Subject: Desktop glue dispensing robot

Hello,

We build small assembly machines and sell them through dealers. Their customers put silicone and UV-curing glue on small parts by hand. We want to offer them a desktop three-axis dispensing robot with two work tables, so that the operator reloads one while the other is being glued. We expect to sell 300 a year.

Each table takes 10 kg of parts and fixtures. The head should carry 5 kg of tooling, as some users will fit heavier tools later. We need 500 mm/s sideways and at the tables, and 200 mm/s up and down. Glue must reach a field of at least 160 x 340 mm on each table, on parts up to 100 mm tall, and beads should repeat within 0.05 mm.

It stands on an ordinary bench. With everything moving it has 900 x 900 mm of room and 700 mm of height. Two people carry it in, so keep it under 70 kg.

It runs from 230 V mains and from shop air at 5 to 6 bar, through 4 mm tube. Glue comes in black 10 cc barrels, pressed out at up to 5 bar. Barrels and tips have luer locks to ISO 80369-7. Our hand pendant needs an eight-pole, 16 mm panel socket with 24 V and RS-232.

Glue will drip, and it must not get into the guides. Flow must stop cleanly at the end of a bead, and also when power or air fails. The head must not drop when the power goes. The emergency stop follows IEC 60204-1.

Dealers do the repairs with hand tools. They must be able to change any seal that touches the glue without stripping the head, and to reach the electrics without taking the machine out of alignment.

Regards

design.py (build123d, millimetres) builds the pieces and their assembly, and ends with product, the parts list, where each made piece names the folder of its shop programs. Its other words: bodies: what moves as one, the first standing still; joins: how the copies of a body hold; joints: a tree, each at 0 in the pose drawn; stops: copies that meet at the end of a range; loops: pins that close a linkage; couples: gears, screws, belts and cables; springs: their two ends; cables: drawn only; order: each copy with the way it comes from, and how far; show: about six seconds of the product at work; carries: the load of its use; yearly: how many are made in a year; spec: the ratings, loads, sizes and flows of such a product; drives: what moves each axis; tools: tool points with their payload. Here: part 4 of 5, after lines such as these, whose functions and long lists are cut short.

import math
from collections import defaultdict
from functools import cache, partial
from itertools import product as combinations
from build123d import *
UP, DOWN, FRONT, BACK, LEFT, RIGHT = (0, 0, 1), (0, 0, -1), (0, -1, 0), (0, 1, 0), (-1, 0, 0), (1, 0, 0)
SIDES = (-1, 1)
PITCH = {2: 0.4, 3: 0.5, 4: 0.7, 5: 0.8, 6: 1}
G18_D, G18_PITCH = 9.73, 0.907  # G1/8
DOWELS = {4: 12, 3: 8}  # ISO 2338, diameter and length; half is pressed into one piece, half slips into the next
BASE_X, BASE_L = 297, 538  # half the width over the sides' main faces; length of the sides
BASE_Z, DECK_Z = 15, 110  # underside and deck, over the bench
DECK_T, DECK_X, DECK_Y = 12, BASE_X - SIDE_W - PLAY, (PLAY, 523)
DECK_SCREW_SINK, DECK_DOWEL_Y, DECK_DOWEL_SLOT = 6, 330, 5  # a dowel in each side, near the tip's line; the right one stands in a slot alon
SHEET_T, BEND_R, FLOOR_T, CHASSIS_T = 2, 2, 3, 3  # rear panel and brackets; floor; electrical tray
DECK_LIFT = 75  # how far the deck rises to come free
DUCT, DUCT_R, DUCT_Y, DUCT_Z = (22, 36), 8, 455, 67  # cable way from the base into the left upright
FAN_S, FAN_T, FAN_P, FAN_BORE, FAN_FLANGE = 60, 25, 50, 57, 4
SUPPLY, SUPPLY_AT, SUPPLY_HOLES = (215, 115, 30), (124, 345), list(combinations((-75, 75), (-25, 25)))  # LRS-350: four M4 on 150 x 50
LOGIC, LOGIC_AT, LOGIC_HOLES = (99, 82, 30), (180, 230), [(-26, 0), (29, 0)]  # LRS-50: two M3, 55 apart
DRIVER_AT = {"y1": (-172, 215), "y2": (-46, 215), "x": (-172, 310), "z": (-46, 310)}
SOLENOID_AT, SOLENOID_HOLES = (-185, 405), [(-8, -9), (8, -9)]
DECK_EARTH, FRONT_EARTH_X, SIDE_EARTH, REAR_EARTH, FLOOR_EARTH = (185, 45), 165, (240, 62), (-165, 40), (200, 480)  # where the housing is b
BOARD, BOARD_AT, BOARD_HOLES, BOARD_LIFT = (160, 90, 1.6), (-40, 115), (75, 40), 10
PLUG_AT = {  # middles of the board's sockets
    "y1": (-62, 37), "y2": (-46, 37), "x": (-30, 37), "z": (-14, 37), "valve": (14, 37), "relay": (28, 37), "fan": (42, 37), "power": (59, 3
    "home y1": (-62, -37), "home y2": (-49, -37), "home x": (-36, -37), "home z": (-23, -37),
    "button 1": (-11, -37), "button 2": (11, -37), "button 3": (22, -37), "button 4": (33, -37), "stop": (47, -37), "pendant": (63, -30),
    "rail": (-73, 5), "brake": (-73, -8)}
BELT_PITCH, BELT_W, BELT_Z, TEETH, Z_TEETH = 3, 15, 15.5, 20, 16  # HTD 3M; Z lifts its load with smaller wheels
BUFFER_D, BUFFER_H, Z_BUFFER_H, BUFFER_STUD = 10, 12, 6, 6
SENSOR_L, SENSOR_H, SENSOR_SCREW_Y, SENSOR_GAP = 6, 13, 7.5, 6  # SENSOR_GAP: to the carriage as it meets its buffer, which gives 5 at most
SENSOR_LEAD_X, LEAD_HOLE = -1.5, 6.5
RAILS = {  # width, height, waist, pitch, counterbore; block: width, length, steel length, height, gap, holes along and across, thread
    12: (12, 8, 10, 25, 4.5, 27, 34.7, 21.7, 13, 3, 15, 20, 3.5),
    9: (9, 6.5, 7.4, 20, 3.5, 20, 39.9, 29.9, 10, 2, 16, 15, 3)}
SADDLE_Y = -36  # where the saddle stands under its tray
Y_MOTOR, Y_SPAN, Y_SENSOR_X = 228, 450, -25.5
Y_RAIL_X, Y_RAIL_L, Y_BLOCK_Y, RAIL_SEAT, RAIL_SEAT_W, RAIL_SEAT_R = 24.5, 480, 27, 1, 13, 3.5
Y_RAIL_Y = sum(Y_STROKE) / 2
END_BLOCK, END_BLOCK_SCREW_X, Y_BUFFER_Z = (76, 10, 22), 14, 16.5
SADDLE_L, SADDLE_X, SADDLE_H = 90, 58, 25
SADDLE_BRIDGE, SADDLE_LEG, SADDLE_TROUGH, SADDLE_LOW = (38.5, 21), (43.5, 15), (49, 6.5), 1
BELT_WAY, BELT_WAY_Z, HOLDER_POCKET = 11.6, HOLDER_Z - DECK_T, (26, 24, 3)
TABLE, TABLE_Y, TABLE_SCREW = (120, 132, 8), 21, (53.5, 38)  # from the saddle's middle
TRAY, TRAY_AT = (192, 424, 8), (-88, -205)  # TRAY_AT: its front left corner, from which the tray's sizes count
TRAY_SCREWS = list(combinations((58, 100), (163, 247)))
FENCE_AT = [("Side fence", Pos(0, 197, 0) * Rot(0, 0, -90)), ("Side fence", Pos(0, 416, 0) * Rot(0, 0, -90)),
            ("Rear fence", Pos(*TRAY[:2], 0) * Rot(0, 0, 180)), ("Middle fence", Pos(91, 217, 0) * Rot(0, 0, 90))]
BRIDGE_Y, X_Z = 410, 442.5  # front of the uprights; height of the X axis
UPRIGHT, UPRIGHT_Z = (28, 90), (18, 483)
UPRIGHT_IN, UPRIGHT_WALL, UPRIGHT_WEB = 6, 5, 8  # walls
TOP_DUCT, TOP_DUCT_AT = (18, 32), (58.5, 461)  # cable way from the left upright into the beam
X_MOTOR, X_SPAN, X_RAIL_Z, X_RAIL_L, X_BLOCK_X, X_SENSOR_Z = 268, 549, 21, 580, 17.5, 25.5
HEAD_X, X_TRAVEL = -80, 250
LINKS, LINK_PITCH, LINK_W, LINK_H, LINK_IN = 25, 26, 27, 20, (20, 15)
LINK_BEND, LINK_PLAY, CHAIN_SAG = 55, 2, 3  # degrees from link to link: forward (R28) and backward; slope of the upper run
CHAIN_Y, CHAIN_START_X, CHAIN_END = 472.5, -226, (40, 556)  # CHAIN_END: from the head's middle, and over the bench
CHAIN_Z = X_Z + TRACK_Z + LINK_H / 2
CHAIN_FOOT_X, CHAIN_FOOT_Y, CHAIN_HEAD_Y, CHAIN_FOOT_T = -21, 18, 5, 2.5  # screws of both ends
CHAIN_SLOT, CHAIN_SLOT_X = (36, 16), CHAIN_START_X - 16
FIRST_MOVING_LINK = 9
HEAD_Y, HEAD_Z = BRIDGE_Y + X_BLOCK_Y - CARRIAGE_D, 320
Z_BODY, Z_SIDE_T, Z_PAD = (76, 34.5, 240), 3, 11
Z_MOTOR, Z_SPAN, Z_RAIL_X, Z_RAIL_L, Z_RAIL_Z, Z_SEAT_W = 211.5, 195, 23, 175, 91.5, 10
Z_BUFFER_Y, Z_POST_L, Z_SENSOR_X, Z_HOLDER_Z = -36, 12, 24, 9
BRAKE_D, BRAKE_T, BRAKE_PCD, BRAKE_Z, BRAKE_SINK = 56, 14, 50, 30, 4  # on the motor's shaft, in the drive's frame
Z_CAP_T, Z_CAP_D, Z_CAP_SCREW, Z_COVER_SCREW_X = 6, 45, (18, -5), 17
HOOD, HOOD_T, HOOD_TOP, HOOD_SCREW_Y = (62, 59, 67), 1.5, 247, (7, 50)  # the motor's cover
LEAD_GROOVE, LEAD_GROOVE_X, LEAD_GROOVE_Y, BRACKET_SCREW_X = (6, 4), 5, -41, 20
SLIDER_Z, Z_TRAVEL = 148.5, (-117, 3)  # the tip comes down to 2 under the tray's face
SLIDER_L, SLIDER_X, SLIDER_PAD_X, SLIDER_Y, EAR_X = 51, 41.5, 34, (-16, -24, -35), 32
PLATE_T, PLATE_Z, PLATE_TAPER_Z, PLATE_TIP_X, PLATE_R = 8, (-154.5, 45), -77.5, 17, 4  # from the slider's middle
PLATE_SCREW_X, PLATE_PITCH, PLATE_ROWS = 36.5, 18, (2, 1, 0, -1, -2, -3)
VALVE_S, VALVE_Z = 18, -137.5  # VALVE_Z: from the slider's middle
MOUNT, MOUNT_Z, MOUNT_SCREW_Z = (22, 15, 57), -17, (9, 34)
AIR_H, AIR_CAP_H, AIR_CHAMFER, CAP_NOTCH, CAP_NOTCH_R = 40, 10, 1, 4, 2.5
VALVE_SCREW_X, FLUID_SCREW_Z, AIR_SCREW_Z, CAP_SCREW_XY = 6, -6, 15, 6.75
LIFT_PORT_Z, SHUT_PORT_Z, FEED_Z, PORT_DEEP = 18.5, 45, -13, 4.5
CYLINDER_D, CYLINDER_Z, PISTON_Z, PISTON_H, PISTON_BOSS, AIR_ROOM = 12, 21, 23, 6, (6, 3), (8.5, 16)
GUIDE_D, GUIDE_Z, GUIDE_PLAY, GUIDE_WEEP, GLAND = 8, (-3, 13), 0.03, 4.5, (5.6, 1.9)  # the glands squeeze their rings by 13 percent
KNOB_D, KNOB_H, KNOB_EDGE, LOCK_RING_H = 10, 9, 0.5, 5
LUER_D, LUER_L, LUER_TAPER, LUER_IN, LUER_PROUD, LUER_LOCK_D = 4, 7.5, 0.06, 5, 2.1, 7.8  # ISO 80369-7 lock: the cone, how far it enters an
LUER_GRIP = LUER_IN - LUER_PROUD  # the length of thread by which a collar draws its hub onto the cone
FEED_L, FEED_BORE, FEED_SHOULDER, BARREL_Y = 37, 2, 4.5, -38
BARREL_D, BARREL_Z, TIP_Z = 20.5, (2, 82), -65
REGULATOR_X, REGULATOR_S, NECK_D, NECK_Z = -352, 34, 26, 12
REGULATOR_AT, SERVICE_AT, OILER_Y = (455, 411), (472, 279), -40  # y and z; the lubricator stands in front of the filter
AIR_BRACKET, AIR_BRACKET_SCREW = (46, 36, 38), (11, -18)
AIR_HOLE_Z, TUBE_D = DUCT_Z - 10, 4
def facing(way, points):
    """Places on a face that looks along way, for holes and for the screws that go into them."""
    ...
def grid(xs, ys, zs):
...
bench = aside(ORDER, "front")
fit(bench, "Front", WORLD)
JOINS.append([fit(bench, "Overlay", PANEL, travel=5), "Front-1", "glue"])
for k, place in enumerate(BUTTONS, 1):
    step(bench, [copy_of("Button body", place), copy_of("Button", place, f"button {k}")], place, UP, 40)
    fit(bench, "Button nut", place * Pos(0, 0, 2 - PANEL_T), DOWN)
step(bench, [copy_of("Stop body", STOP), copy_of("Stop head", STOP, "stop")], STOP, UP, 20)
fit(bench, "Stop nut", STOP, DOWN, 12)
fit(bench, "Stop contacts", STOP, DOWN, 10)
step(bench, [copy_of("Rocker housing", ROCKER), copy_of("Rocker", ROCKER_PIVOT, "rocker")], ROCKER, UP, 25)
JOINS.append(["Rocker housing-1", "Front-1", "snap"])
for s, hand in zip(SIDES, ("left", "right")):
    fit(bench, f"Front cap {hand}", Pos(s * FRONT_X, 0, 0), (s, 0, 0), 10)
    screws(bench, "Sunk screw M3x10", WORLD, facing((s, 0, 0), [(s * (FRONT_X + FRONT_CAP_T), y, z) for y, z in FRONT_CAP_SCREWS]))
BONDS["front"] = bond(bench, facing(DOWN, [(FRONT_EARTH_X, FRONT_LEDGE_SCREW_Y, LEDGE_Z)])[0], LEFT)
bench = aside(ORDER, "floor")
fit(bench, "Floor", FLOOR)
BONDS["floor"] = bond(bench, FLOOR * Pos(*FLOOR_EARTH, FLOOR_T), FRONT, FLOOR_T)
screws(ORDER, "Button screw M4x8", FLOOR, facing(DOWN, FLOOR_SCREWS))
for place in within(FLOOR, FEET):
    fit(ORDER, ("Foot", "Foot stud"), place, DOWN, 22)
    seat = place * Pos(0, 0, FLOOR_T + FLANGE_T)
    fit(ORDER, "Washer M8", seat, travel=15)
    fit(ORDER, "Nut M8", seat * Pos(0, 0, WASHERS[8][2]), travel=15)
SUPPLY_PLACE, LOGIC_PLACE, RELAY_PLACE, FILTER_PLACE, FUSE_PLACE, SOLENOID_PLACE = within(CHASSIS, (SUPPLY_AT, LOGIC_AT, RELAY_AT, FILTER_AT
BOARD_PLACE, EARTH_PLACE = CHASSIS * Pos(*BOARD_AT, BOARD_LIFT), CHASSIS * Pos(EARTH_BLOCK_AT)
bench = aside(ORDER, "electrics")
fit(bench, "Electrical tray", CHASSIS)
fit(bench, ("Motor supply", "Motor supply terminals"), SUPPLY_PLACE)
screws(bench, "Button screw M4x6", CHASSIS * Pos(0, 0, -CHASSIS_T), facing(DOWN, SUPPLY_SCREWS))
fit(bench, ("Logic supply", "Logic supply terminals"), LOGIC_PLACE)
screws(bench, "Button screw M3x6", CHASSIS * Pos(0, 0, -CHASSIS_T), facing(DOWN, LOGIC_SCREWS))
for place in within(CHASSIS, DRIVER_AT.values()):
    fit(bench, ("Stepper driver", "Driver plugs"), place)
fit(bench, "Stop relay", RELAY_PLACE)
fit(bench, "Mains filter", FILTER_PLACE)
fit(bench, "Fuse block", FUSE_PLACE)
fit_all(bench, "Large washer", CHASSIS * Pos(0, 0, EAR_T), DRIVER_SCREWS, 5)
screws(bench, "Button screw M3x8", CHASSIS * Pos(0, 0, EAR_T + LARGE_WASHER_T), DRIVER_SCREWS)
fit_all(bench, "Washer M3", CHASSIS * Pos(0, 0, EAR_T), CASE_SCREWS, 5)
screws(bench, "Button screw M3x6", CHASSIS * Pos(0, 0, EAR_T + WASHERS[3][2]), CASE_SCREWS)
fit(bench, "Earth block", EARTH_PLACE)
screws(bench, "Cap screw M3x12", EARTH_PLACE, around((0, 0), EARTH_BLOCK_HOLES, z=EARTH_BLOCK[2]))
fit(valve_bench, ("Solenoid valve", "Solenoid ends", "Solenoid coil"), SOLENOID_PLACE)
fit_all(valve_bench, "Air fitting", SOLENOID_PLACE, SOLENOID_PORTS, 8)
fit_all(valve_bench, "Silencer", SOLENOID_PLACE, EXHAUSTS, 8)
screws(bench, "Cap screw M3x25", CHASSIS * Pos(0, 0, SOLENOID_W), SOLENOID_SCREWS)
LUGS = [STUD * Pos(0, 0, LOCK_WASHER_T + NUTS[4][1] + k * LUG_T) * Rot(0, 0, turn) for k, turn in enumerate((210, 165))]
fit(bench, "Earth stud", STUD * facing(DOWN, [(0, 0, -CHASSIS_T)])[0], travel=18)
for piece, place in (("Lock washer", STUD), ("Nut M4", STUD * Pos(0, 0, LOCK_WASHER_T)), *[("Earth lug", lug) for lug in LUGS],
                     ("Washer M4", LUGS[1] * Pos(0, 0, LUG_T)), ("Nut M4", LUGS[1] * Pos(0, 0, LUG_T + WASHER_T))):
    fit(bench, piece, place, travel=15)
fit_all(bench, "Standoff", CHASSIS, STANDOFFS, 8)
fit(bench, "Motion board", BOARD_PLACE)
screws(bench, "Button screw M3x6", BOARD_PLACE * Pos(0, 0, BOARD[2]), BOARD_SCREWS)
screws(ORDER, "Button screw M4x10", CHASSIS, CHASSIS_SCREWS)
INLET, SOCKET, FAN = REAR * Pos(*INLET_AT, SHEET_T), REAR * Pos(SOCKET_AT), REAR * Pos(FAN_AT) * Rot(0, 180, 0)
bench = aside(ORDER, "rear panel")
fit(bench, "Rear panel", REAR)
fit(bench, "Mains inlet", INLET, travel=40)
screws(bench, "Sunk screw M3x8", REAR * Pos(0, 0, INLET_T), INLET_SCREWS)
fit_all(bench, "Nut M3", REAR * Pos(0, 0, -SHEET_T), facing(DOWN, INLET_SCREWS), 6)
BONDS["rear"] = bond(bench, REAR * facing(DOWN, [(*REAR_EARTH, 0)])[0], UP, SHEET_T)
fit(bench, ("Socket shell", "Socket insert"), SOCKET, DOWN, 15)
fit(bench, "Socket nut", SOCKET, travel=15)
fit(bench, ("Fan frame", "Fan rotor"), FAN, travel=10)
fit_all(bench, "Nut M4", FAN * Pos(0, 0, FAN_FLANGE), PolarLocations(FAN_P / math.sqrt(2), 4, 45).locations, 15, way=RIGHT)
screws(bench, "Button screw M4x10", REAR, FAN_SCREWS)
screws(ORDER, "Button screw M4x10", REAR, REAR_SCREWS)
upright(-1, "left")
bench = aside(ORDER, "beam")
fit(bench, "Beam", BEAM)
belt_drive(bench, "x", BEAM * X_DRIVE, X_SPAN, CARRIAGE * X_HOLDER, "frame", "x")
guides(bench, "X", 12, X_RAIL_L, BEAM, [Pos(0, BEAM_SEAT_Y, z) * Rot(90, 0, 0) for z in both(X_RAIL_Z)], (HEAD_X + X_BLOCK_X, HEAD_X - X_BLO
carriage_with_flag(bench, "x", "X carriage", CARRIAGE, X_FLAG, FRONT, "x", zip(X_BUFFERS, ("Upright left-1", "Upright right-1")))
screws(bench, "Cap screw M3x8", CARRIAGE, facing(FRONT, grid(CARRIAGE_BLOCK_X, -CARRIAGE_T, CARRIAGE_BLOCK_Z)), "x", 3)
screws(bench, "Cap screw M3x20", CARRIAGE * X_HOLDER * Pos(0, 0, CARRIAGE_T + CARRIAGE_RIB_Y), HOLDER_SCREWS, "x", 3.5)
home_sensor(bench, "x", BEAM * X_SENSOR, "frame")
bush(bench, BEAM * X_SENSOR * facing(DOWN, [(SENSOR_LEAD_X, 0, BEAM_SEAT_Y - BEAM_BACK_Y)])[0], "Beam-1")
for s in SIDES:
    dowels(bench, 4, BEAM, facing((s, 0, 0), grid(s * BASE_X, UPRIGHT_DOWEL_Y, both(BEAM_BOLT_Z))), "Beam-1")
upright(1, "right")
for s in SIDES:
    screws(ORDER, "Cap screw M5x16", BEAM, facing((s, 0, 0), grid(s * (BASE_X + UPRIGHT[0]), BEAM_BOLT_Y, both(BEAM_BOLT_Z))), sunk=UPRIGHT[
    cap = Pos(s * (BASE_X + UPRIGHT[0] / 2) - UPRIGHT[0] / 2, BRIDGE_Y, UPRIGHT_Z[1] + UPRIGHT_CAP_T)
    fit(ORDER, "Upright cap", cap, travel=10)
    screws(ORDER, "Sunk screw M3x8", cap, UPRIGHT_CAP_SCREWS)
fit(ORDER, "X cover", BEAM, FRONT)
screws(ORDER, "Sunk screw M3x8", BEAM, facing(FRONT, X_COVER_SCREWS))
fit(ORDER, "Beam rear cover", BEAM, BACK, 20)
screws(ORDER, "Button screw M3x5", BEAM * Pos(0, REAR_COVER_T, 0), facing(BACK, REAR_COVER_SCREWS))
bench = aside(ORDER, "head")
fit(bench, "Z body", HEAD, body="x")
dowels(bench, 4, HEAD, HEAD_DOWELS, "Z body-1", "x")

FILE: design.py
guides(bench, "Z", 9, Z_RAIL_L, HEAD, [Plane((x, RAIL_SEAT - Z_PAD, Z_RAIL_Z), x_dir=UP, z_dir=FRONT).location for x in both(Z_RAIL_X)], [SLIDER_Z - Z_RAIL_Z], "x", "z")
belt_drive(bench, "z", HEAD * Z_DRIVE, Z_SPAN, SLIDER * Z_HOLDER, "x", "z", leads=0)
home_sensor(bench, "z", HEAD * Z_SENSOR, "x")
carriage_with_flag(bench, "z", "Z slider", SLIDER, Z_FLAG, FRONT, "z")
screws(bench, "Cap screw M3x12", SLIDER, facing(FRONT, grid(SLIDER_BLOCK_X, SLIDER_Y[1], SLIDER_BLOCK_Z)), "z", -SLIDER_Y[1] - 9.5)
screws(bench, "Cap screw M3x16", SLIDER * Z_HOLDER * Pos(0, 0, SLIDER_HOLDER_Y - SLIDER_Y[1]), HOLDER_SCREWS, "z", 6)
dowels(bench, 3, PLATE, facing(FRONT, PLATE_DOWELS), "Z slider-1", "z")
fit(bench, "Z bottom cap", HEAD * Pos(0, 0, -Z_CAP_T), DOWN, 10, "x")
screws(bench, "Sunk screw M4x12", HEAD * Pos(0, 0, -Z_CAP_T), facing(DOWN, Z_CAP_SCREWS), "x")
screws(bench, "Cap screw M4x25", HEAD * Pos(0, 0, -Z_CAP_T), DRAW_SCREW, "x")  # tensions the belt with the head in place
buffer(bench, "z", HEAD * Z_BUFFER, "Z slider-1", "x")
BRAKE = HEAD * Z_DRIVE * Pos(0, 0, BRAKE_Z)  # without power its springs hold the slide with 170 N, three times the head with its payload
bridge_bench = aside(bench, "brake bridge")
fit(bridge_bench, "Brake bridge", HEAD * Z_DRIVE, body="x")
fit(bridge_bench, "Buffer post", HEAD * Z_DRIVE * Z_POST, travel=8, body="x")
buffer(bridge_bench, "z", HEAD * Z_DRIVE * Z_POST * Pos(0, 0, Z_POST_L), "Z slider-1", "x")
step(bench, ["@brake bridge"], WORLD, FRONT, 35)
screws(bench, "Sunk screw M4x25", BRAKE, BRAKE_BRIDGE_SCREWS, "x")
step(bench, [copy_of("Brake", BRAKE, "x"), copy_of("Brake disc", BRAKE, "z rotor")], BRAKE, UP, 20)
screws(bench, "Cap screw M3x14", BRAKE * Pos(0, 0, BRAKE_T), BRAKE_SCREWS, "x", BRAKE_SINK)
fit(bench, "Z top cap", HEAD_TOP, travel=10, body="x")
screws(bench, "Sunk screw M4x12", HEAD_TOP * Pos(0, 0, Z_CAP_T), Z_CAP_SCREWS, "x")
fit(bench, "Z cover", HEAD * Pos(0, -Z_CAP_D, 0), FRONT, 15, "x")
screws(bench, "Sunk screw M3x10", HEAD * Pos(0, -Z_CAP_D, 0), facing(FRONT, Z_COVER_SCREWS), "x")
fit(bench, "Motor cover", HEAD_TOP, BACK, 65, "x")
for s in SIDES:
    screws(bench, "Button screw M3x6", HEAD_TOP, facing((s, 0, 0), grid(s * HOOD[0] / 2, HOOD_SCREW_Y, HOOD_SCREW_Z)), "x")
fit(bench, "Chain bracket", HEAD_TOP, BACK, 10, "x")
screws(bench, "Button screw M3x10", HEAD_TOP, facing(BACK, grid(both(BRACKET_SCREW_X), HOOD[1] + SHEET_T, HOOD_SCREW_Z)), "x")
for place in within(HEAD_TOP * Pos(0, SHEET_T, 0), facing(BACK, LEAD_EXITS)):
    bush(bench, place, "Chain bracket-1", "Short cable bush", "x")
step(ORDER, ["@head"], WORLD, FRONT, 120)
screws(ORDER, "Cap screw M5x16", CARRIAGE, facing(BACK, CARRIAGE_SCREWS), "x")

# ---- The valve on the tool plate
AIR_CAP = VALVE * Pos(0, 0, AIR_H + AIR_CAP_H)
FEED = VALVE * Pos(0, -VALVE_S / 2, FEED_Z) * Rot(90, 0, 0)
SEAL_Z, GLAND_SEAL_Z = 0.4, 0.75  # middles of a 1 mm and a 1.5 mm O-ring over the face that they lie on
LIFT_ELBOW, SHUT_ELBOW = (VALVE * Pos(VALVE_S / 2, 0, z) * Rot(0, 90, 0) * Rot(0, 0, turn) for z, turn in ((LIFT_PORT_Z, 150), (SHUT_PORT_Z, 180)))
bench = aside(ORDER, "valve")
fit(bench, "Fluid body", VALVE, body="z")
fit(bench, "O-ring 3x1.5", VALVE * Pos(0, 0, GUIDE_Z[0] - GLAND[1] / 2), travel=10, body="z")
half = aside(bench, "air body")
fit(half, "Air body", VALVE, body="z")
fit(half, "O-ring 3x1.5", VALVE * Pos(0, 0, GUIDE_Z[1] + GLAND[1] / 2), DOWN, 20, "z")
JOINS.append([fit(half, "Needle guide", VALVE, DOWN, 15, "z"), "Air body-1", "press"])
step(bench, ["@air body"], WORLD, UP, 20)
fit(bench, "Valve mount", VALVE, BACK, 10, "z")
dowels(bench, 3, VALVE, MOUNT_DOWELS, "Valve mount-1", "z")
screws(bench, "Cap screw M3x16", VALVE, facing(BACK, grid(both(VALVE_SCREW_X), MOUNT_BACK, AIR_SCREW_Z)), "z", 3)
screws(bench, "Cap screw M3x25", VALVE, facing(FRONT, grid(both(VALVE_SCREW_X), -VALVE_S / 2, FLUID_SCREW_Z)), "z")
fit(bench, "O-ring 6x1", VALVE * Pos(0, 0, NOZZLE_Z + SEAL_Z), DOWN, 5, "z")
fit(bench, "Nozzle", VALVE, DOWN, 10, "z")
fit(bench, "Luer lock", VALVE, DOWN, 6, "z")
plunger = aside(bench, "plunger")
fit(plunger, "Piston", VALVE * Pos(0, 0, PISTON_Z), body="needle")
JOINS.append([fit(plunger, "Needle", VALVE, DOWN, 12, "needle"), "Piston-1", "press"])
fit(plunger, "O-ring 9x1.5", VALVE * Pos(0, 0, PISTON_Z + PISTON_H / 2), UP, 10, "needle")
step(bench, ["@plunger"], WORLD, UP, 60)
seat = VALVE * Pos(0, 0, PISTON_Z + PISTON_H)
SPRINGS = [{"copy": fit(bench, "Return spring", seat, body="z"), "from": ["z", point_of(seat, (0, 0, RETURN_L))], "to": ["needle", point_of(seat)]}]
fit(bench, "Large washer", seat * Pos(0, 0, RETURN_L), travel=5, body="z")  # seat of the spring, and floor of the gland over it
fit(bench, "O-ring 3x1.5", VALVE * Pos(0, 0, AIR_H + GLAND_SEAL_Z), travel=5, body="z")
fit(bench, "O-ring 13x1", VALVE * Pos(0, 0, AIR_H - SEAL_Z), travel=5, body="z")
fit(bench, "Air cap", AIR_CAP, travel=10, body="z")
screws(bench, "Cap screw M2x10", AIR_CAP, AIR_CAP_SCREWS, "z", CAP_NOTCH)
adjuster = aside(bench, "stroke screw")
fit(adjuster, "Stroke screw", VALVE, body="z")
fit(adjuster, "Lock ring", AIR_CAP * Pos(0, 0, LOCK_RING_H), DOWN, 25, "z")
step(bench, ["@stroke screw"], WORLD, UP, 20)
feeder = aside(bench, "feed")
fit(feeder, "Feed tube", FEED, body="z")
fit(feeder, "Seal nut", FEED, DOWN, 10, "z")
step(bench, ["@feed"], FEED, UP, 8)
fit(bench, "Port plug", FEED * Pos(0, 0, FEED_L), travel=6, body="z")
fit(bench, "Luer adapter", BARREL * Pos(0, 0, BARREL_FOOT), travel=6, body="z")
for place in (LIFT_ELBOW, SHUT_ELBOW):
    fit(bench, ("Elbow M5 stud", "Elbow M5"), place, travel=16, body="z")
fit(bench, "Tool plate", PLATE, BACK, 10, "z")
screws(bench, "Cap screw M4x16", PLATE, facing(BACK, grid(0, 0, [VALVE_Z + z for z in MOUNT_SCREW_Z])), "z")
step(ORDER, ["@valve"], WORLD, FRONT, 30)
screws(ORDER, "Cap screw M4x12", PLATE, facing(FRONT, grid(both(PLATE_SCREW_X), -PLATE_T, both(PLATE_PITCH))), "z", 4.5)
fit(ORDER, ("Tip hub", "Tip cannula"), VALVE, DOWN, 10, "z")
BARREL_CAP = BARREL * Pos(0, 0, BARREL_Z[1])
step(ORDER, [copy_of("Barrel", BARREL, "z"), copy_of("Barrel adapter", BARREL_CAP, "z")], WORLD, UP, 10)


# ---- The drag chain
def chain_headings(shift):
    end_x, bend, turn = HEAD_X + CHAIN_END[0] + shift, 15, 45
    for _ in range(200):
        headings = [min(max((k - bend) * turn, 0), 180 + min(CHAIN_SAG, (LINKS - k) * CHAIN_SAG / 2)) for k in range(LINKS)]
        x, z = chain_pivots(headings)[-1]
        bend += (end_x - x) / (4 * LINK_PITCH)
        turn += (z - CHAIN_END[1]) / 8
    return headings


def chain_pivots(headings):
    pivots = [(CHAIN_START_X, CHAIN_Z)]
    for heading in map(math.radians, headings):
        pivots.append((pivots[-1][0] + LINK_PITCH * math.cos(heading), pivots[-1][1] + LINK_PITCH * math.sin(heading)))
    return pivots


def link_bends(shift):
    headings = chain_headings(shift)
    return [b - a for a, b in zip([0, *headings], headings)]


def link_body(k):
    return f"link {k + 1}" if k >= FIRST_MOVING_LINK else "frame"


HEADINGS = chain_headings(0)
LINK_PLACES = [Pos(x, CHAIN_Y, z) * Rot(0, -heading, 0) for (x, z), heading in zip(chain_pivots(HEADINGS), HEADINGS)]
CHAIN_FOOT, CHAIN_HEAD = Pos(CHAIN_START_X, CHAIN_Y, CHAIN_Z), Pos(HEAD_X + CHAIN_END[0], CHAIN_Y, CHAIN_END[1])
fit(ORDER, "Chain foot", CHAIN_FOOT, travel=10)
screws(ORDER, "Button screw M3x8", CHAIN_FOOT * Pos(0, 0, CHAIN_FOOT_T - LINK_H / 2), CHAIN_FOOT_SCREWS)
fit(ORDER, "Chain head", CHAIN_HEAD, travel=30, body="x")
screws(ORDER, "Sunk screw M3x8", CHAIN_HEAD, CHAIN_HEAD_SCREWS, "x")
fit_all(ORDER, "Nut M3", CHAIN_HEAD * Pos(0, 0, -CHAIN_FOOT_T - SHEET_T), facing(DOWN, CHAIN_HEAD_SCREWS), 6, "x")
ORDER += [{"put": [copy_of("Chain link", place, link_body(k))], "in_place": "opened"} for k, place in enumerate(LINK_PLACES)]

# ---- Air service
REGULATOR, SERVICE = Pos(REGULATOR_X, *REGULATOR_AT), Pos(REGULATOR_X, *SERVICE_AT)
OILER = SERVICE * Pos(0, OILER_Y, NECK_Z - 2)
BRANCH = Pos(-341, 402, 228)
HAND_VALVE = HEAD * Pos(117, -73, 241) * Rot(0, 36, 0)


def aimed(port, towards):
    """An elbow in a port, swivelled so that its tube leaves towards there."""
    return Plane(port.position, x_dir=towards, z_dir=way_of(port)).location


REGULATOR_IN, REGULATOR_OUT = (aimed(port, towards) for port, towards in zip(within(REGULATOR, REGULATOR_PORTS), ((1, 0, -1), (1, 0, 3))))
SERVICE_OUT, SERVICE_IN = (aimed(port, DOWN) for port in within(SERVICE, SERVICE_PORTS))
for name, place, gauge, elbows in (("Regulator", REGULATOR, 32, (REGULATOR_IN, REGULATOR_OUT)), ("Air unit", SERVICE, 40, (SERVICE_OUT, SERVICE_IN))):
    fit(ORDER, "Air bracket", place, LEFT, 10)
    screws(ORDER, "Button screw M4x8", place, facing(LEFT, grid(-BASE_X - UPRIGHT[0] - SHEET_T - REGULATOR_X, both(AIR_BRACKET_SCREW[0]), AIR_BRACKET_SCREW[1])))
    bench = aside(ORDER, name.lower())
    bench.append({"put": [copy_of(name, place)]})
    if place is SERVICE:
        bench[0]["put"] += [copy_of("Bowl", bowl) for bowl in within(place, grid(0, (0, OILER_Y), BOWL_Z))] + [copy_of(part, OILER) for part in ("Sight dome", "Drip knob")]
    fit(bench, [f"Gauge {gauge} {part}" for part in ("case", "bezel", "dial")], place * GAUGE_PORT, travel=10)
    for elbow in elbows:
        fit(bench, ("Pipe elbow stud", "Pipe elbow"), elbow, travel=8)
    step(ORDER, [f"@{name.lower()}"], WORLD, DOWN, 35)
    fit(ORDER, "Regulator ring", place * Pos(0, 0, NECK_Z + SHEET_T), travel=32)
AIR_HOLE = Vector(-BASE_X - UPRIGHT[0], DUCT_Y, AIR_HOLE_Z)
bush(ORDER, facing(LEFT, [AIR_HOLE])[0], "Upright left-1")
fit(ORDER, "Y connector", BRANCH, FRONT)
fit(ORDER, "Hand valve", HAND_VALVE, FRONT, body="x")

# ---- The deck with both Y units closes the base like a lid. Its leads have loops, so that it lifts off again with both tables on it.
bench = aside(ORDER, "deck")
fit(bench, "Deck", DECK)
BONDS["deck"] = bond(bench, facing(DOWN, [(*DECK_EARTH, DECK_Z - DECK_T)])[0], LEFT)
for axis, unit in UNITS.items():
    saddle = SADDLES[axis]
    guides(bench, "Y", 12, Y_RAIL_L, unit, [Pos(x, Y_RAIL_Y, -RAIL_SEAT) * Rot(0, 0, 90) for x in both(Y_RAIL_X)], both(Y_BLOCK_Y, SADDLE_Y - Y_RAIL_Y)[::-1], "frame", axis)
    belt_drive(bench, axis, unit * Y_DRIVE, Y_SPAN, saddle * Y_HOLDER, "frame", axis, leads=180)
    carriage_with_flag(bench, axis, "Saddle", saddle, Y_FLAG, UP, axis)
    screws(bench, "Cap screw M3x8", saddle, SADDLE_SCREWS, axis, 4)
    screws(bench, "Sunk screw M3x10", saddle * Y_HOLDER * Pos(0, 0, SADDLE_BRIDGE[1] - BELT_WAY_Z), HOLDER_SCREWS, axis)
    dowels(bench, 4, saddle * Pos(0, 0, SADDLE_H), TABLE_DOWELS, DRIVES[axis]["carriage"], axis)
    home_sensor(bench, axis, unit * Y_SENSOR, "frame")
    bush(bench, unit * Y_SENSOR * facing(DOWN, [(SENSOR_LEAD_X, 0, -DECK_T)])[0], "Deck-1")
    for end in within(unit, Y_ENDS):
        fit(bench, "End block", end)
        screws(bench, "Cap screw M4x20", end, grid(both(END_BLOCK_SCREW_X), END_BLOCK[1] / 2, END_BLOCK[2]), sunk=9)
        buffer(bench, axis, end * Y_BUFFER, DRIVES[axis]["carriage"], "frame")
    fit(bench, "Y cover", unit)
    for end in within(unit, Y_ENDS):
        fit(bench, "Y cap", end, FRONT, 10)
        screws(bench, "Button screw M3x8", end, facing(FRONT, Y_CAP_SCREWS))
ORDER.append({"put": ["@deck"], "path": [[0, 0, DECK_LIFT], [0, -BASE_L, 0]]})
screws(ORDER, "Cap screw M4x12", DECK, DECK_SCREWS, sunk=DECK_SCREW_SINK)

# ---- Tables and trays
TRAYS = {axis: unit * Pos(*TRAY_AT, SADDLE_H + TABLE[2] + TRAY[2]) for axis, unit in UNITS.items()}
for axis, tray in TRAYS.items():
    table = SADDLES[axis] * Pos(0, 0, SADDLE_H + TABLE[2])
    fit(ORDER, "Table plate", table, travel=10, body=axis)
    screws(ORDER, "Cap screw M4x12", table, TABLE_SCREWS, axis, 4.5)
    bench = aside(ORDER, f"{axis} tray")
    fit(bench, "Tray", tray, body=axis)
    for name, place in FENCE_AT:
        fit(bench, name, tray * place, body=axis)
    screws(bench, "Button screw M4x16", tray * Pos(0, 0, -TRAY[2]), facing(DOWN, FENCE_SCREWS), axis)
    step(ORDER, [f"@{axis} tray"], WORLD, UP, 20)
    screws(ORDER, "Sunk screw M4x16", tray, TRAY_SCREWS, axis)


# ================================================================ Cables and air tubes
CABLES = []
BROWN, BLUE, EARTH, RED, GREY, DARK = (f"{colour} plastic" for colour in ("brown", "blue", "#7ab317", "red", "grey", "black"))
THIN_D, WIRE_D, FEED_D = 1.4, 2.2, 3.4  # single cores of 0.25, 0.75 and 2.5 mm2
PAIR_D, SIGNAL_D, MOTOR_D = 3, 4, 5  # cables of 3 x 0.14, 4 x 0.25 and 4 x 0.5 mm2


def port(place, point=(0, 0, 0), way=UP):
    """Where a cable ends, and the way in which it leaves there."""
    return Vector(point_of(place, point)), Vector(way_of(place, way))


def mark(body, point, way):
    return [body, [round(v, 2) + 0 for v in Vector(point)], [round(v, 3) + 0 for v in Vector(way).normalized()]]


def runs(body, d, *corners):
    """Straight runs with round bends."""
    corners = [Vector(corner) for corner in corners]
    marks = [mark(body, corners[0], corners[1] - corners[0])]
    for k, (a, b, c) in enumerate(zip(corners, corners[1:], corners[2:])):
        before, after = b - a, c - b
        room = min(before.length * (0.45 if k else 0.9), after.length * (0.45 if k < len(corners) - 3 else 0.9))
        cut = min(4 * d * math.tan(math.radians(before.get_angle(after)) / 2), room)
        marks += [mark(body, b - before.normalized() * cut, before), mark(body, b + after.normalized() * cut, after)]
    return marks + [mark(body, corners[-1], corners[-1] - corners[-2])]


def sweeps(body, *points):
    """A free curve; the first and the last point only aim it."""
    return [mark(body, b, Vector(c) - Vector(a)) for a, b, c in zip(points, points[1:], points[2:])]


def leaving(end, d, height):
    """From a terminal straight out; one that looks up rises to the height at which the cable runs."""
    point, way = end
    return [point, Vector(point.X, point.Y, height) if way.Z > 0.99 else point + way * 4.5 * d]


def cable(d, finish, marks):
    CABLES.append({"d": d, "finish": finish, "through": marks})


def lead(d, finish, start, end, height, *via):
    """Inside the base, over the units on the tray."""
    corners = [point if len(point) == 3 else (*point, height) for point in via]
    cable(d, finish, runs("frame", d, *leaving(start, d, height), *corners, *reversed(leaving(end, d, height))))


def plug(name, dx=0):
    return port(BOARD_PLACE, (PLUG_AT[name][0] + dx, PLUG_AT[name][1], BOARD[2]))


def driver(axis, name, dx=0):
    return port(CHASSIS * Pos(DRIVER_AT[axis]) * Pos(dx, 0, 0), DRIVER_PLUG[name])


def lug_end(lug):
    return port(lug, (LUG_L, 0, LUG_D / 2), RIGHT)


def earth(way, side, end, height, *via):
    start = port(EARTH_PLACE, EARTH_WAYS[way], side)
    lead(WIRE_D, EARTH, start, end, height, tuple(leaving(start, WIRE_D, height)[1])[:2], *via)


# ---- Mains
INLET_L, INLET_N, INLET_E = (port(INLET, tab, DOWN) for tab in INLET_TABS)
FILTER_OUT_L, FILTER_OUT_N, FILTER_IN_L, FILTER_IN_N, FILTER_E = (port(FILTER_PLACE, tab) for tab in FILTER_TABS)
ROCKER_IN_L, ROCKER_IN_N, ROCKER_OUT_L, ROCKER_OUT_N = (port(ROCKER, tab, DOWN) for tab in ROCKER_TABS)
MOTOR_RAIL = [port(SUPPLY_PLACE, screw) for screw in supply_terminals(SUPPLY, 9)]
LOGIC_RAIL = [port(LOGIC_PLACE, screw) for screw in supply_terminals(LOGIC, 5)]
for k, (finish, inlet, filter_in, filter_out, rocker_in, rocker_out) in enumerate((
        (BROWN, INLET_L, FILTER_IN_L, FILTER_OUT_L, ROCKER_IN_L, ROCKER_OUT_L), (BLUE, INLET_N, FILTER_IN_N, FILTER_OUT_N, ROCKER_IN_N, ROCKER_OUT_N))):
    lead(WIRE_D, finish, inlet, filter_in, 90 + 3 * k, (inlet[0].X, 440))
    lead(WIRE_D, finish, filter_out, rocker_in, 85 + 3 * k, (190, 70), (rocker_in[0].X - 6, 25, rocker_in[0].Z + 8))
    lead(WIRE_D, finish, rocker_out, LOGIC_RAIL[k], 77 + 3 * k, (rocker_out[0].X, 25, rocker_out[0].Z + 8), (228, 80))
    lead(WIRE_D, finish, LOGIC_RAIL[k], MOTOR_RAIL[k], 72 + 3 * k, (232, 250))
lead(WIRE_D, EARTH, INLET_E, lug_end(LUGS[0]), 87, (INLET_E[0].X, 440), (176, 71))
earth(9, FRONT, lug_end(LUGS[1]), 66, (168, 94))
for k, end in enumerate((FILTER_E, LOGIC_RAIL[2], MOTOR_RAIL[2])):
    earth(8 - k, BACK, end, 84 - k)
earth(5, FRONT, lug_end(BONDS["deck"]), 70, (20, 72), (20, 50), (142, 50))
earth(4, BACK, lug_end(BONDS["right"]), 80, (250, 115))
earth(3, BACK, lug_end(BONDS["floor"]), 86, (FLOOR_EARTH[0], 430), (FLOOR_EARTH[0], 450, 60))
earth(2, BACK, lug_end(BONDS["rear"]), 89, (165, 440))
earth(1, FRONT, lug_end(BONDS["front"]), 70, (115, 25))
earth(0, FRONT, lug_end(BONDS["left"]), 73, (-255, 90))

# ---- 24 V for the motors, through both poles of the stop relay in series, and a fuse for each driver
COIL_A, COIL_B, *CONTACTS = (port(RELAY_PLACE, tab) for tab in RELAY_TABS)
lead(FEED_D, RED, MOTOR_RAIL[6], CONTACTS[3], 90)
lead(FEED_D, RED, CONTACTS[1], CONTACTS[2], 94)
lead(FEED_D, RED, CONTACTS[0], port(FUSE_PLACE, PLUS_STUD), 92)
lead(FEED_D, DARK, MOTOR_RAIL[3], port(FUSE_PLACE, MINUS_STUD), 78, (125, 280), (125, 150))
for ways, finish, s, height in ((FUSE_WAYS, RED, 1, 76), (MINUS_WAYS, DARK, -1, 82)):
    for k, axis in enumerate(DRIVER_AT):
        lead(WIRE_D, finish, port(FUSE_PLACE, ways[k]), driver(axis, "power", 2.5 * s), height + 1.5 * k)
    lead(THIN_D, finish, port(FUSE_PLACE, ways[4]), plug("rail", -1.25 * s), height - 6)

# ---- The motion board
for rail, finish, dx in ((LOGIC_RAIL[4], RED, -2.5), (LOGIC_RAIL[3], DARK, 2.5)):
    lead(WIRE_D, finish, rail, plug("power", dx), 80)
for end, finish, dx in ((COIL_A, RED, -1.25), (COIL_B, DARK, 1.25)):
    lead(THIN_D, finish, plug("relay", dx), end, 92)
for k, axis in enumerate(DRIVER_AT):
    lead(SIGNAL_D, GREY, plug(axis), driver(axis, "signal"), 80 + 3 * k)
lead(PAIR_D, DARK, plug("fan"), port(FAN, (0, FAN_S / 2 - 0.5, FAN_T - 2), UP), 91, (0, 440))
lead(SIGNAL_D, DARK, plug("valve"), port(SOLENOID_PLACE, SOLENOID_GLAND, RIGHT), 86, (-70, 370), (-70, SOLENOID_AT[1] + SOLENOID_GLAND[1], 65))
for k, place in enumerate(BUTTONS, 1):
    for x, finish in ((-4, RED), (0, DARK)):
        lead(THIN_D, finish, port(place, (x, 0, -BUTTON_DEEP), DOWN), plug(f"button {k}", 1.25 if x else -1.25), 64 + 3 * k)
for k, terminal in enumerate(STOP_TERMINALS):
    lead(THIN_D, RED if k % 2 else BLUE, port(STOP, terminal, DOWN), plug("stop", 2.5 * (k - 1.5)), 62 + 3 * k, (200 - 4 * k, 40))
lead(SIGNAL_D, GREY, plug("pendant"), port(SOCKET, SOCKET_PINS[0], DOWN), 92, (10, 380), (-200, 420, 75))
for axis, unit in UNITS.items():  # each with a loop of 150, on which the deck is lifted
    x = unit.position.X
    lead(MOTOR_D, DARK, driver(axis, "motor"), port(DRIVES[axis]["motor"], MOTOR_LEAD_END, FRONT), 85, (x + 62, 400), (x - 30, 400), (x - 30, 438), (x + 62, 438))
    start = (DRIVES[axis]["sensor"] * Pos(SENSOR_LEAD_X, 0, 0)).position
    loop = [(start.X, start.Y, 70), (start.X - 80, start.Y, 70), (start.X - 80, start.Y + 30, 70), (start.X, start.Y + 30, 70)]
    cable(PAIR_D, GREY, runs("frame", PAIR_D, start, *loop, *reversed(leaving(plug(f"home {axis}"), PAIR_D, 70))))


# ---- From the base up the left upright into the beam, and on through the chain
def riser(column, row):
    """Corners of one of the lanes that lie side by side in the ducts."""
    low, high, x = DUCT_Y + 5 * column, BRIDGE_Y + TOP_DUCT_AT[0] + 5 * column, -BASE_X - UPRIGHT_IN - 5 - 4.5 * row
    return [(-BASE_X + 55, low, DUCT_Z + 4 - 5 * row), (x, low, DUCT_Z + 4 - 5 * row), (x, high, TOP_DUCT_AT[1] + 2 + 4.5 * row)]


def into_chain(column, row, y, z):
    """From the top duct through the slot in the beam to the chain's foot."""
    x, lane, high = riser(column, row)[-1]
    return [(CHAIN_SLOT_X - 20 - z, CHAIN_Y + y, high), (CHAIN_SLOT_X + 12 - z, CHAIN_Y + y, CHAIN_Z + z), (CHAIN_START_X + 8, CHAIN_Y + y, CHAIN_Z + z)]


def in_chain(y, z):
    marks = [mark(link_body(k), point_of(place, (LINK_PITCH / 2, y, z)), way_of(place, RIGHT)) for k, place in enumerate(LINK_PLACES) if k >= FIRST_MOVING_LINK - 1]
    return marks + [mark("x", point_of(CHAIN_HEAD, (-CHAIN_END_L, y, -z)), LEFT)]


X_MOTOR_END, Z_MOTOR_END = (port(DRIVES[axis]["motor"], MOTOR_LEAD_END, FRONT)[0] for axis in ("x", "z"))
X_SENSOR_END = (DRIVES["x"]["sensor"] * Pos(SENSOR_LEAD_X, 0, 0)).position
Z_SENSOR_END = (DRIVES["z"]["sensor"] * Pos(-SENSOR_L, -3, 3)).position
LANE_Y, LANE_Z = riser(1, 0)[-1][1:]
cable(MOTOR_D, DARK, runs("frame", MOTOR_D, *leaving(driver("x", "motor"), MOTOR_D, 84), (-215, DUCT_Y + 5, 76), *riser(1, 0)[1:], (-250, LANE_Y, LANE_Z),
                          (-200, X_MOTOR_END.Y - 5, X_Z), (150, X_MOTOR_END.Y - 5, X_Z), X_MOTOR_END - (25, 0, 0), X_MOTOR_END))
LANE = riser(1, 1)
cable(PAIR_D, GREY, runs("frame", PAIR_D, *leaving(plug("home x"), PAIR_D, 88), (-230, 200, 88), (-235, LANE[0][1], LANE[0][2]), *LANE[1:],
                         (X_SENSOR_END.X, LANE[2][1], X_SENSOR_END.Z), X_SENSOR_END))
cable(MOTOR_D, DARK, runs("frame", MOTOR_D, *leaving(driver("z", "motor"), MOTOR_D, 90), (-205, DUCT_Y - 5, 76), *riser(-1, 0)[1:], *into_chain(-1, 0, -4, -3)) + in_chain(-4, -3)
      + runs("x", MOTOR_D, (HEAD_X - 10, CHAIN_Y - 4, CHAIN_END[1] + 3), (HEAD_X - 62, CHAIN_Y - 4, CHAIN_END[1] + 3), Z_MOTOR_END - (22, 0, 0), Z_MOTOR_END))
GROOVE_Z = Z_BODY[2] + LEAD_GROOVE[1] / 2
SENSOR_WAY = [(LEAD_GROOVE_X, -17, GROOVE_Z), (LEAD_GROOVE_X, -17, Z_MOTOR + 17), (15, -17, Z_MOTOR + 4), (15, -15, Z_MOTOR - 17)]  # through the brake's bridge, beside the belt
BRAKE_WAY = [(-LEAD_GROOVE_X, 2 - BRAKE_Z, GROOVE_Z), (-LEAD_GROOVE_X, -BRAKE_Z - BRAKE_T / 2, Z_MOTOR + BRAKE_D / 2 - 0.5)]

for socket, row, y, x, way in (("home z", 0, 2.5, LEAD_GROOVE_X, [*map(partial(point_of, HEAD), SENSOR_WAY), Z_SENSOR_END]), ("brake", 2, 6, -LEAD_GROOVE_X, map(partial(point_of, HEAD), BRAKE_WAY))):
    lane = riser(0, row)
    cable(PAIR_D, GREY, runs("frame", PAIR_D, *leaving(plug(socket), PAIR_D, 91 + row), (-225 + 3 * row, 200, 91 + row), (-230 + 3 * row, *lane[0][1:]), *lane[1:], *into_chain(0, row, y, -3)) + in_chain(y, -3)
          + runs("x", PAIR_D, (HEAD_X + 14, CHAIN_Y + y, CHAIN_END[1] + 3), (HEAD_X + x, CHAIN_Y + y, HEAD_Z + GROOVE_Z), point_of(HEAD, (x, HOOD[1] - 5, GROOVE_Z)), *way))


# ---- Air: the shop's supply plugs into the free elbow of the filter-regulator (0.5 MPa; the lubricator runs dry) and splits at the Y connector.
# One branch works the needle through the 5/2 valve, which shuts it when unpowered; the other presses on the glue through the regulator and the hand valve.
def mouth(place, point, way):
    """A tube's end, pushed into its fitting, and the point where it comes out."""
    point, way = port(place, point, way)
    return [point - way * 8, point + way * 2]


def elbow_mouth(place, thread):
    return mouth(place, (ELBOW_REACH, 0, ELBOWS[thread][4]), RIGHT)


def out_of(body, ends):
    return [mark(body, point, ends[1] - ends[0]) for point in ends]


def into(body, ends):
    return [mark(body, point, ends[0] - ends[1]) for point in reversed(ends)]


def behind_head(y, *points):
    """Out of the chain, round the motor's cover and up."""
    return sweeps("x", (HEAD_X, CHAIN_Y + y, CHAIN_END[1] - 3), (HEAD_X - 30 - y, CHAIN_Y + y - 4, CHAIN_END[1] - 3), (HEAD_X - 50 - y, CHAIN_Y - 32, CHAIN_END[1] - 1), *points)


OUTLET_B, OUTLET_A, AIR_IN = (mouth(SOLENOID_PLACE * place, (0, 0, FITTING_H), UP) for place in SOLENOID_PORTS)
for outlet, column, y, elbow, loop in (
        (OUTLET_A, 0, 5, SHUT_ELBOW, [(-132, 410, 565), (-123, 400, 584), (-97, 385, 602), (-53, 365, 610), (-14, 350, 601), (14, 338, 575), (33, 328, 534), (36, 322, 502), (26, 316, 477), (0, 312, 456)]),
        (OUTLET_B, -1, 0, LIFT_ELBOW, [(-131, 416, 564), (-122, 405, 583), (-96, 390, 599), (-54, 370, 605), (-16, 355, 597), (11, 343, 571), (33, 334, 534), (36, 328, 502), (26, 324, 476), (1, 322, 452)])):
    lane = riser(column, 1)
    cable(TUBE_D, DARK, runs("frame", TUBE_D, outlet[0], (outlet[0].X, lane[0][1], outlet[0].Z), (-BASE_X + 45, *lane[0][1:]), *lane[1:], *into_chain(column, 1, y, 3))
          + in_chain(y, 3) + behind_head(y, *loop[:7]) + sweeps("z", *loop[5:]) + into("z", elbow_mouth(elbow, "M5")))
LEG_A, LEG_B = (mouth(BRANCH, (x, 0, BRANCH_Z[1]), UP) for x in both(BRANCH_X))
STEM = mouth(BRANCH, (0, 0, BRANCH_Z[0]), DOWN)
cable(TUBE_D, DARK, out_of("frame", elbow_mouth(SERVICE_OUT, "G1/8")) + into("frame", LEG_A))
cable(TUBE_D, DARK, out_of("frame", LEG_B) + sweeps("frame", LEG_B[1], (-330, 410, 300), (-328, 420, 365), (-330, 425, 390)) + into("frame", elbow_mouth(REGULATOR_IN, "G1/8")))
cable(TUBE_D, DARK, out_of("frame", STEM) + sweeps("frame", STEM[1], (-341, 410, 172), (-348, 430, 119), (-350, 452, 75))
      + runs("frame", TUBE_D, AIR_HOLE - (2, 0, 0), (-BASE_X + 45, DUCT_Y, AIR_HOLE.Z), (-BASE_X + 45, 354, AIR_HOLE.Z), (AIR_IN[0].X, 354, AIR_IN[0].Z), AIR_IN[0]))
HAND_IN, HAND_OUT = (mouth(HAND_VALVE, (s * HAND_VALVE_L, 0, 0), (s, 0, 0)) for s in SIDES)
OUTLET_END = elbow_mouth(REGULATOR_OUT, "G1/8")
cable(TUBE_D, DARK, out_of("frame", OUTLET_END)
      + sweeps("frame", OUTLET_END[1], (-336, 490, 483), (-325, 488, 499), (-299, 484, 512), (-270, 478, 513), (-243, 470, 506), (CHAIN_START_X + 8, CHAIN_Y - 5, CHAIN_Z + 4), (-180, CHAIN_Y - 5, CHAIN_Z + 2))
      + in_chain(-5, 3) + behind_head(-5, (-126, 405, 565), (-113, 395, 582), (-85, 378, 594), (-51, 360, 596), (-14, 338, 589), HAND_IN[1]) + into("x", HAND_IN))
BARREL_MOUTH = mouth(BARREL_CAP, (0, 0, ADAPTER_TOP), UP)
BARREL_LOOP = [(68, 308, 527), (69, 266, 503), (60, 236, 490), (40, 220, 484), (10, 218, 482), (-17, 228, 479), (-60, 263, 465)]  # 310 of tube bow forward: slack for all of Z
cable(TUBE_D, "clear", out_of("x", HAND_OUT) + sweeps("x", HAND_OUT[1], *BARREL_LOOP[:4]) + sweeps("z", *BARREL_LOOP[2:], BARREL_MOUTH[1]) + into("z", BARREL_MOUTH))


SILVER, MATT, BLACK, GOLD = (f"{colour} anodised" for colour in ("#e4e6ea", "#b4b4b2", "#1a1a1c", "#e08a14"))
EXTRUDED, MACHINED, STEEL, STAINLESS = "aluminium 6063-T6", "aluminium 6061-T6", "steel DC01", "stainless steel 303"  # 303 as cold-drawn bar


def thread(male, d, pitch, place, length):
    """A thread that runs from the place down its z axis."""
    place = within(WORLD, [place])[0]
    return {"male": male, "d": d, "pitch": pitch, "from": point_of(place), "to": point_of(place, (0, 0, -length))}


def made(material, finish, *names):
    return {name: {"folder": name.lower().replace(" ", "_"), "material": material, "finish": finish} for name in names}


def unit(name, **parts):
    """The pieces of one bought unit, each as (material, finish, grams, threads...)."""
    return {piece.replace("_", " "): {"bought": name, "material": material, "finish": finish, "grams": grams, **({"threads": threads} if threads else {})}
            for piece, (material, finish, grams, *threads) in parts.items()}


def rail_unit(axis, size, length, kind, grams_a_metre, block_grams):
    holes = [thread(False, 3, 0.5, point, RAILS[size][12]) for point in guide_block_holes(size)]
    return unit(f"profile rail and carriage miniature {size}, {kind[0]}, {length} long, {kind[1]} kN",
                **{f"{axis}_rail": ("bearing steel", "ground steel", round(grams_a_metre * length / 1000)), f"{axis}_block": ("bearing steel", "ground steel", block_grams, *holes)})


def motor_unit(motor, shaft, grams):
    return unit(f"NEMA stepper motor 23, 56 x 56, D shaft 8 x {shaft[0]}, 1.2 N m, 2.8 A, with plug", **{
        f"{motor}_caps": ("die-cast aluminium", "aluminium", 106), f"{motor}_stator": ("laminated steel", "black paint", 585),
        f"{motor}_shaft": (STAINLESS, "ground steel", grams), f"{motor}_plug": ("pa66", "white plastic", 1.6)})


def wheel_units(pulley, idler, teeth, grams):
    screw = thread(False, 3, 0.5, facing(BACK, [(0, 8, SET_SCREW_Z[teeth])])[0], 4)
    return {**unit(f"timing pulley HTD 3M, {teeth} teeth, 15 mm belt, bore 8", **{pulley: ("aluminium 6061", "aluminium", grams, screw)}),
            **unit(f"toothed idler HTD 3M, {teeth} teeth, 15 mm belt, on two sealed ball bearings with a sleeve between them, bore 5",
                   **{idler: ("aluminium 6061", "aluminium", grams + 1), f"{idler}_rings": ("bearing steel", "ground steel", 2.6)})}


def buffer_unit(piece, high):
    return unit(f"stop buffer 10 x {high}, polyurethane rubber 90 Shore A, stud M4 x 6", **{
        piece: ("rubber", "black rubber", round(high / 12, 1)), f"{piece}_stud": ("mild steel S235", "zinc steel", 1.2, thread(True, 4, 0.7, WORLD, BUFFER_STUD))})


def luer_thread(male, mouth):
    return thread(male, LUER_LOCK_D, 2.5, (0, 0, mouth), LUER_GRIP)


def belt_unit(axis, span, teeth):
    length = 2 * span + teeth * BELT_PITCH
    return {f"{axis} belt": {"bought": f"timing belt round-tooth 3 mm, 15 wide, endless, {length} long, {length // BELT_PITCH} teeth",
                             "material": "rubber", "finish": "black rubber", "grams": round(0.033 * length), "flexible": True}}


def standoff_unit(piece, m, length, grams):
    threads = thread(True, m, PITCH[m], WORLD, STANDOFF_STUD), thread(False, m, PITCH[m], (0, 0, length), 2 * m)
    return unit(f"hexagon standoff M{m} x {length}, male {STANDOFF_STUD}", **{piece: ("brass", "brass", grams, *threads)})


def gauge_unit(d, grams, bezel):
    return unit(f"back-entry pressure gauge {d}, 0 to 1 MPa, G1/8", **{
        f"Gauge_{d}_case": ("brass", "black paint", grams, g18(True, WORLD, 8)), f"Gauge_{d}_bezel": ("mild steel S235", bezel, round(d / 4)), f"Gauge_{d}_dial": ("aluminium", "white paint", 1.2)})


def g18(male, place, length):
    return thread(male, G18_D, G18_PITCH, place, length)


NECK_THREAD = thread(True, NECK_D, 1.5, (0, 0, NECK_Z + SHEET_T + RING_H + 1), RING_H + 3)
STANDARDS = {"Cap": "ISO4762", "Button": "ISO7380", "Sunk": "ISO10642", "Set": "ISO4026"}
PIECES = {
    **made(EXTRUDED, SILVER, "Side right", "Side left", "Front", "Upright right", "Upright left", "Beam", "X cover", "Z body", "Z cover"),
    **made(EXTRUDED, "#c3c7cd anodised", "Y cover"),
    **made(MACHINED, "#a2a7b0 paint", "Deck"),
    **made(MACHINED, SILVER, "Rear rail", "Tool plate", "Z slider", "X carriage"),
    **made(MACHINED, MATT, "Tray", "Side fence", "Rear fence", "Middle fence"),
    **made(MACHINED, "aluminium", "Cross member", "Saddle", "Table plate", "End block", "Tensioner", "Jack block", "Belt jaw", "Brake bridge", "Valve mount"),
    **made(MACHINED, BLACK, "Front cap right", "Front cap left", "Y cap", "Upright cap", "Z top cap", "Z bottom cap"),
    **made(MACHINED, GOLD, "Air body", "Air cap"),
    **made(STEEL, "light grey paint", "Floor", "Rear panel", "Beam rear cover"),
    **made(STEEL, "#cfccb8 paint", "Motor cover"),
    **made(STEEL, "black paint", "Chain bracket", "Air bracket"),
    **made(STEEL, "zinc steel", "Home flag"),
    **made("galvanised steel DX51D", "zinc steel", "Electrical tray"),
    **made("alloy steel 42CrMo4", "blackened steel", "Idler axle", "Belt holder"),
    **made(STAINLESS, "stainless steel", "Fluid body", "Nozzle", "Feed tube", "Stroke screw", "Lock ring"),
    **made("stainless steel 420", "stainless steel", "Needle"),
    **made("brass C360", "brass", "Needle guide", "Piston"),
    **made("spring steel", "steel", "Return spring"),
    **made("PET", "#e9ebdc plastic", "Overlay"),
    **made("FR4", "green", "Motion board"),
    **{name: {"bought": f"{STANDARDS[name.split()[0]]} {name.split()[-1]}", "finish": "stainless steel" if name.startswith(("Button", "Sunk", "Cap screw M2")) else "blackened steel"} for name in PLACES if " screw M" in name},
    **{name: {"bought": f"ORING {name.split()[-1]}", "material": "rubber FKM"} for name in PLACES if name.startswith("O-ring")},
    "Earth stud": {"bought": "ISO4762 M4x16"}, "Nut M3": {"bought": "ISO4032 M3"}, "Nut M4": {"bought": "ISO4032 M4"}, "Washer M3": {"bought": "ISO7089 M3"}, "Washer M4": {"bought": "ISO7089 M4"},
    "Nut M8": {"bought": "ISO4032 M8"}, "Washer M8": {"bought": "ISO7089 M8"},
    **{f"Dowel {d}x{length}": {"bought": f"ISO2338 {d}x{length}"} for d, length in DOWELS.items()},
    **rail_unit("Y", 12, Y_RAIL_L, ("standard", 2.84), 650, 34), **rail_unit("X", 12, X_RAIL_L, ("standard", 2.84), 650, 34), **rail_unit("Z", 9, Z_RAIL_L, ("long", 2.55), 380, 26),
    **belt_unit("Y", Y_SPAN, TEETH), **belt_unit("X", X_SPAN, TEETH), **belt_unit("Z", Z_SPAN, Z_TEETH),
    **motor_unit("Motor", SHAFT, 9.4), **motor_unit("Z_motor", Z_SHAFT, 16.5),
    **wheel_units("Pulley", "Idler", TEETH, 10), **wheel_units("Z_pulley", "Z_idler", Z_TEETH, 7),
    **unit("flat spring-applied brake 1.3 N m, 24 V 6 W, bore 8, 56 x 14", Brake=("mild steel S235", "zinc steel", 190), Brake_disc=("mild steel S235", "steel", 30)),
    **buffer_unit("Buffer", BUFFER_H), **buffer_unit("Z_buffer", Z_BUFFER_H),
    **unit("slotted photo sensor 24 V, 4 mm slot, NPN", Home_sensor=("pbt", "black plastic", 1.2)),
    **unit("cable drag chain 15 x 20, R28, with end brackets", Chain_link=("pa6", "black plastic", 4), Chain_foot=("pa6", "black plastic", 3.4), Chain_head=("pa6", "black plastic", 5)),
    **unit("cable bush for a 6.5 mm hole, push-in, 7 long", Cable_bush=("pa66", "black plastic", 0.2)),
    **unit("cable bush for a 6.5 mm hole, push-in, 3.5 long", Short_cable_bush=("pa66", "black plastic", 0.1)),
    **unit("spring lock washer M4, DIN 127 B, 4.1 x 7.6 x 0.9", Lock_washer=("spring steel", "zinc steel", 0.2)),
    **unit("crimp ring lug M4, DIN 46234, 0.5 to 1 mm2", Earth_lug=("copper", "nickel", 0.6)),
    **unit("rubber foot with stud 30 x 15, M8 x 20, 40 kg", Foot=("rubber", "black rubber", 9.4),
           Foot_stud=("mild steel S235", "zinc steel", 16.3, thread(True, 8, 1.25, Rot(180, 0, 0), FOOT_STUD[1]))),
    **standoff_unit("Standoff", 3, BOARD_LIFT, 2.1), **standoff_unit("Buffer_post", 4, Z_POST_L, 4),
    **unit("large or penny washer ISO7093 M3, 9 x 0.8, zinc steel", Large_washer=("mild steel S235", "zinc steel", 0.35)),
    **unit("earth terminal block, brass, 10 ways of 4 mm2", Earth_block=("brass", "brass", 38)),
    **unit("panel push button 16 mm, momentary, flush, 3 A", Button_body=("stainless steel 304", "stainless steel", 13.7, thread(True, 16, 1, WORLD, 15)),
           Button=("stainless steel 304", "stainless steel", 2.3), Button_nut=("nickel brass", "nickel", 2.4, thread(False, 16, 1, (0, 0, -2), 3))),
    **unit("emergency stop button 22 mm, 30 mm low head, twist release, 2 NC", Stop_body=("pa6", "#f2b800 plastic", 9, thread(True, 22, 1.5, WORLD, 13)), Stop_head=("pa6", "#c81e1e plastic", 9),
           Stop_nut=("pa6", "grey plastic", 2, thread(False, 22, 1.5, (0, 0, -PANEL_T), 6)), Stop_contacts=("pa6", "grey plastic", 28)),
    **unit("lit rocker switch 24 x 21, cut-out 22 x 19.2, 2-pole, 6 A, 230 V", Rocker_housing=("pa66", "black plastic", 5.2), Rocker=("pc", "red plastic", 1.8)),
    **unit("IEC appliance inlet C14, 10 A, with fuse T4A, screwed, 4.8 mm tabs", Mains_inlet=("pa6", "black plastic", 18)),
    **unit("axial fan 60 x 60 x 25, 24 V, 38 m3/h", Fan_frame=("pbt, glass-filled", "black plastic", 30), Fan_rotor=("pbt, glass-filled", "dark grey plastic", 26)),
    **unit("GX16-8 aviation connector, 125 V, 5 A", Socket_shell=("zinc alloy", "nickel", 9.6, thread(True, 16, 1, (0, 0, 11.5), 11.5)),
           Socket_insert=("phenolic", "black plastic", 2), Socket_nut=("brass", "nickel", 1.4, thread(False, 16, 1, (0, 0, SHEET_T + 2), 2))),
    **unit("enclosed power supply 24 V 350 W, 14.6 A, LRS-350-24", Motor_supply_terminals=("pbt", "black plastic", 25),
           Motor_supply=("aluminium", "aluminium", 735, *[thread(False, 4, 0.7, facing(DOWN, [(x, y, 0)])[0], 4) for x, y in SUPPLY_HOLES])),
    **unit("enclosed power supply 24 V 50 W, 2.2 A, LRS-50-24", Logic_supply_terminals=("pbt", "black plastic", 14),
           Logic_supply=("aluminium", "aluminium", 216, *[thread(False, 3, 0.5, facing(DOWN, [(x, y, 0)])[0], 3.5) for x, y in LOGIC_HOLES])),
    **unit("stepper driver DM542, 20 to 50 V, 4.2 A peak", Stepper_driver=("aluminium", "black paint", 260), Driver_plugs=("pa66", "green plastic", 20)),
    **unit("power relay, 2 poles 30 A, coil 24 V DC, flange mount", Stop_relay=("pbt", "black plastic", 86)),
    **unit("mains filter 250 V 6 A, potted in a plastic case", Mains_filter=("pbt", "grey plastic", 75)),
    **unit("blade fuse block, 6 ways with minus bus, 32 V DC, with four fuses 5 A, one 2 A and a spare", Fuse_block=("pbt", "black plastic", 170)),
    **unit("pneumatic solenoid valve 5/2, G1/8, 24 V DC", Solenoid_valve=("aluminium", "aluminium", 58, *[g18(False, port, 8) for port in SOLENOID_PORTS + EXHAUSTS]),
           Solenoid_ends=("pa6", "black plastic", 8), Solenoid_coil=("pa6 over copper", "black plastic", 55)),
    **unit("push-in pneumatic fitting G1/8, 4 mm tube, straight, 10 bar", Air_fitting=("brass", "nickel", 13, g18(True, WORLD, 6))),
    **unit("sintered silencer G1/8", Silencer=("sintered bronze", "brass", 9, g18(True, WORLD, 6))),
    **unit("push-in elbow fitting PL4-M5, swivelling, 1 MPa", Elbow_M5_stud=("brass", "nickel", 2.5, thread(True, 5, 0.8, WORLD, 4)), Elbow_M5=("pbt", "black plastic", 2.7)),
    **unit("push-in elbow fitting PL4-01, G1/8, swivelling, 1 MPa", Pipe_elbow_stud=("brass", "nickel", 9.4, g18(True, WORLD, 6)), Pipe_elbow=("pbt", "black plastic", 2.7)),
    **unit("air pressure regulator G1/8, 0.05 to 0.8 MPa", Regulator=("aluminium", "black paint", 110, NECK_THREAD, *[g18(False, port, 8) for port in (*REGULATOR_PORTS, GAUGE_PORT)])),
    **unit("air filter-regulator with lubricator G1/8, 1 MPa", Air_unit=("aluminium", "black paint", 210, NECK_THREAD, *[g18(False, port, 8) for port in (*SERVICE_PORTS, GAUGE_PORT)]),
           Bowl=("pc", "#b9b2a0 plastic", 9), Sight_dome=("pc", "#b9b2a0 plastic", 2), Drip_knob=("pom", "black plastic", 0.8)),
    **unit("regulator panel nut M26 x 1.5", Regulator_ring=("pom", "#d81e28 plastic", 2, thread(False, NECK_D, 1.5, (0, 0, RING_H), RING_H))),
    **gauge_unit(32, 45, "chrome"), **gauge_unit(40, 62, "black paint"),
    **unit("push-in Y connector PY4, 1 MPa", Y_connector=("pbt", "black plastic", 5)),
    **unit("push-in hand valve HVFF4, vents when shut, 1 MPa", Hand_valve=("pbt", "white plastic", 7)),
    **unit("sealing lock nut M5, with a PTFE ring in its face", Seal_nut=("stainless steel 304", "stainless steel", 0.8, thread(False, 5, 0.8, (0, 0, SEAL_NUT_H), SEAL_NUT_H))),
    **unit("port plug M5, hexagon 7, with PTFE gasket", Port_plug=("stainless steel 304", "stainless steel", 1.5, thread(True, 5, 0.8, WORLD, PLUG_STUD))),
    **unit("luer adapter, female lock to M5, with PTFE gasket",
           Luer_adapter=("stainless steel 304", "stainless steel", 2.2, thread(True, 5, 0.8, WORLD, LUER_STUD), luer_thread(True, ADAPTER_H))),
    **unit("luer adapter, male lock to M5, with PTFE gasket",
           Luer_lock=("stainless steel 304", "stainless steel", 2.6, thread(True, 5, 0.8, OUTLET, LUER_STUD), luer_thread(False, HUB_MOUTH))),
    **unit("dispensing barrel 10 cc, UV black, with air adapter", Barrel=("pp", "black plastic", 8, luer_thread(False, BARREL_FOOT + ADAPTER_H)),
           Barrel_adapter=("pom", "#12905a plastic", 9)),
    **unit("dispensing tip 21 G, luer lock hub", Tip_hub=("pp", "#a5a19a plastic", 0.4, luer_thread(True, HUB_MOUTH)), Tip_cannula=("stainless steel 304", "stainless steel", 0.05))}
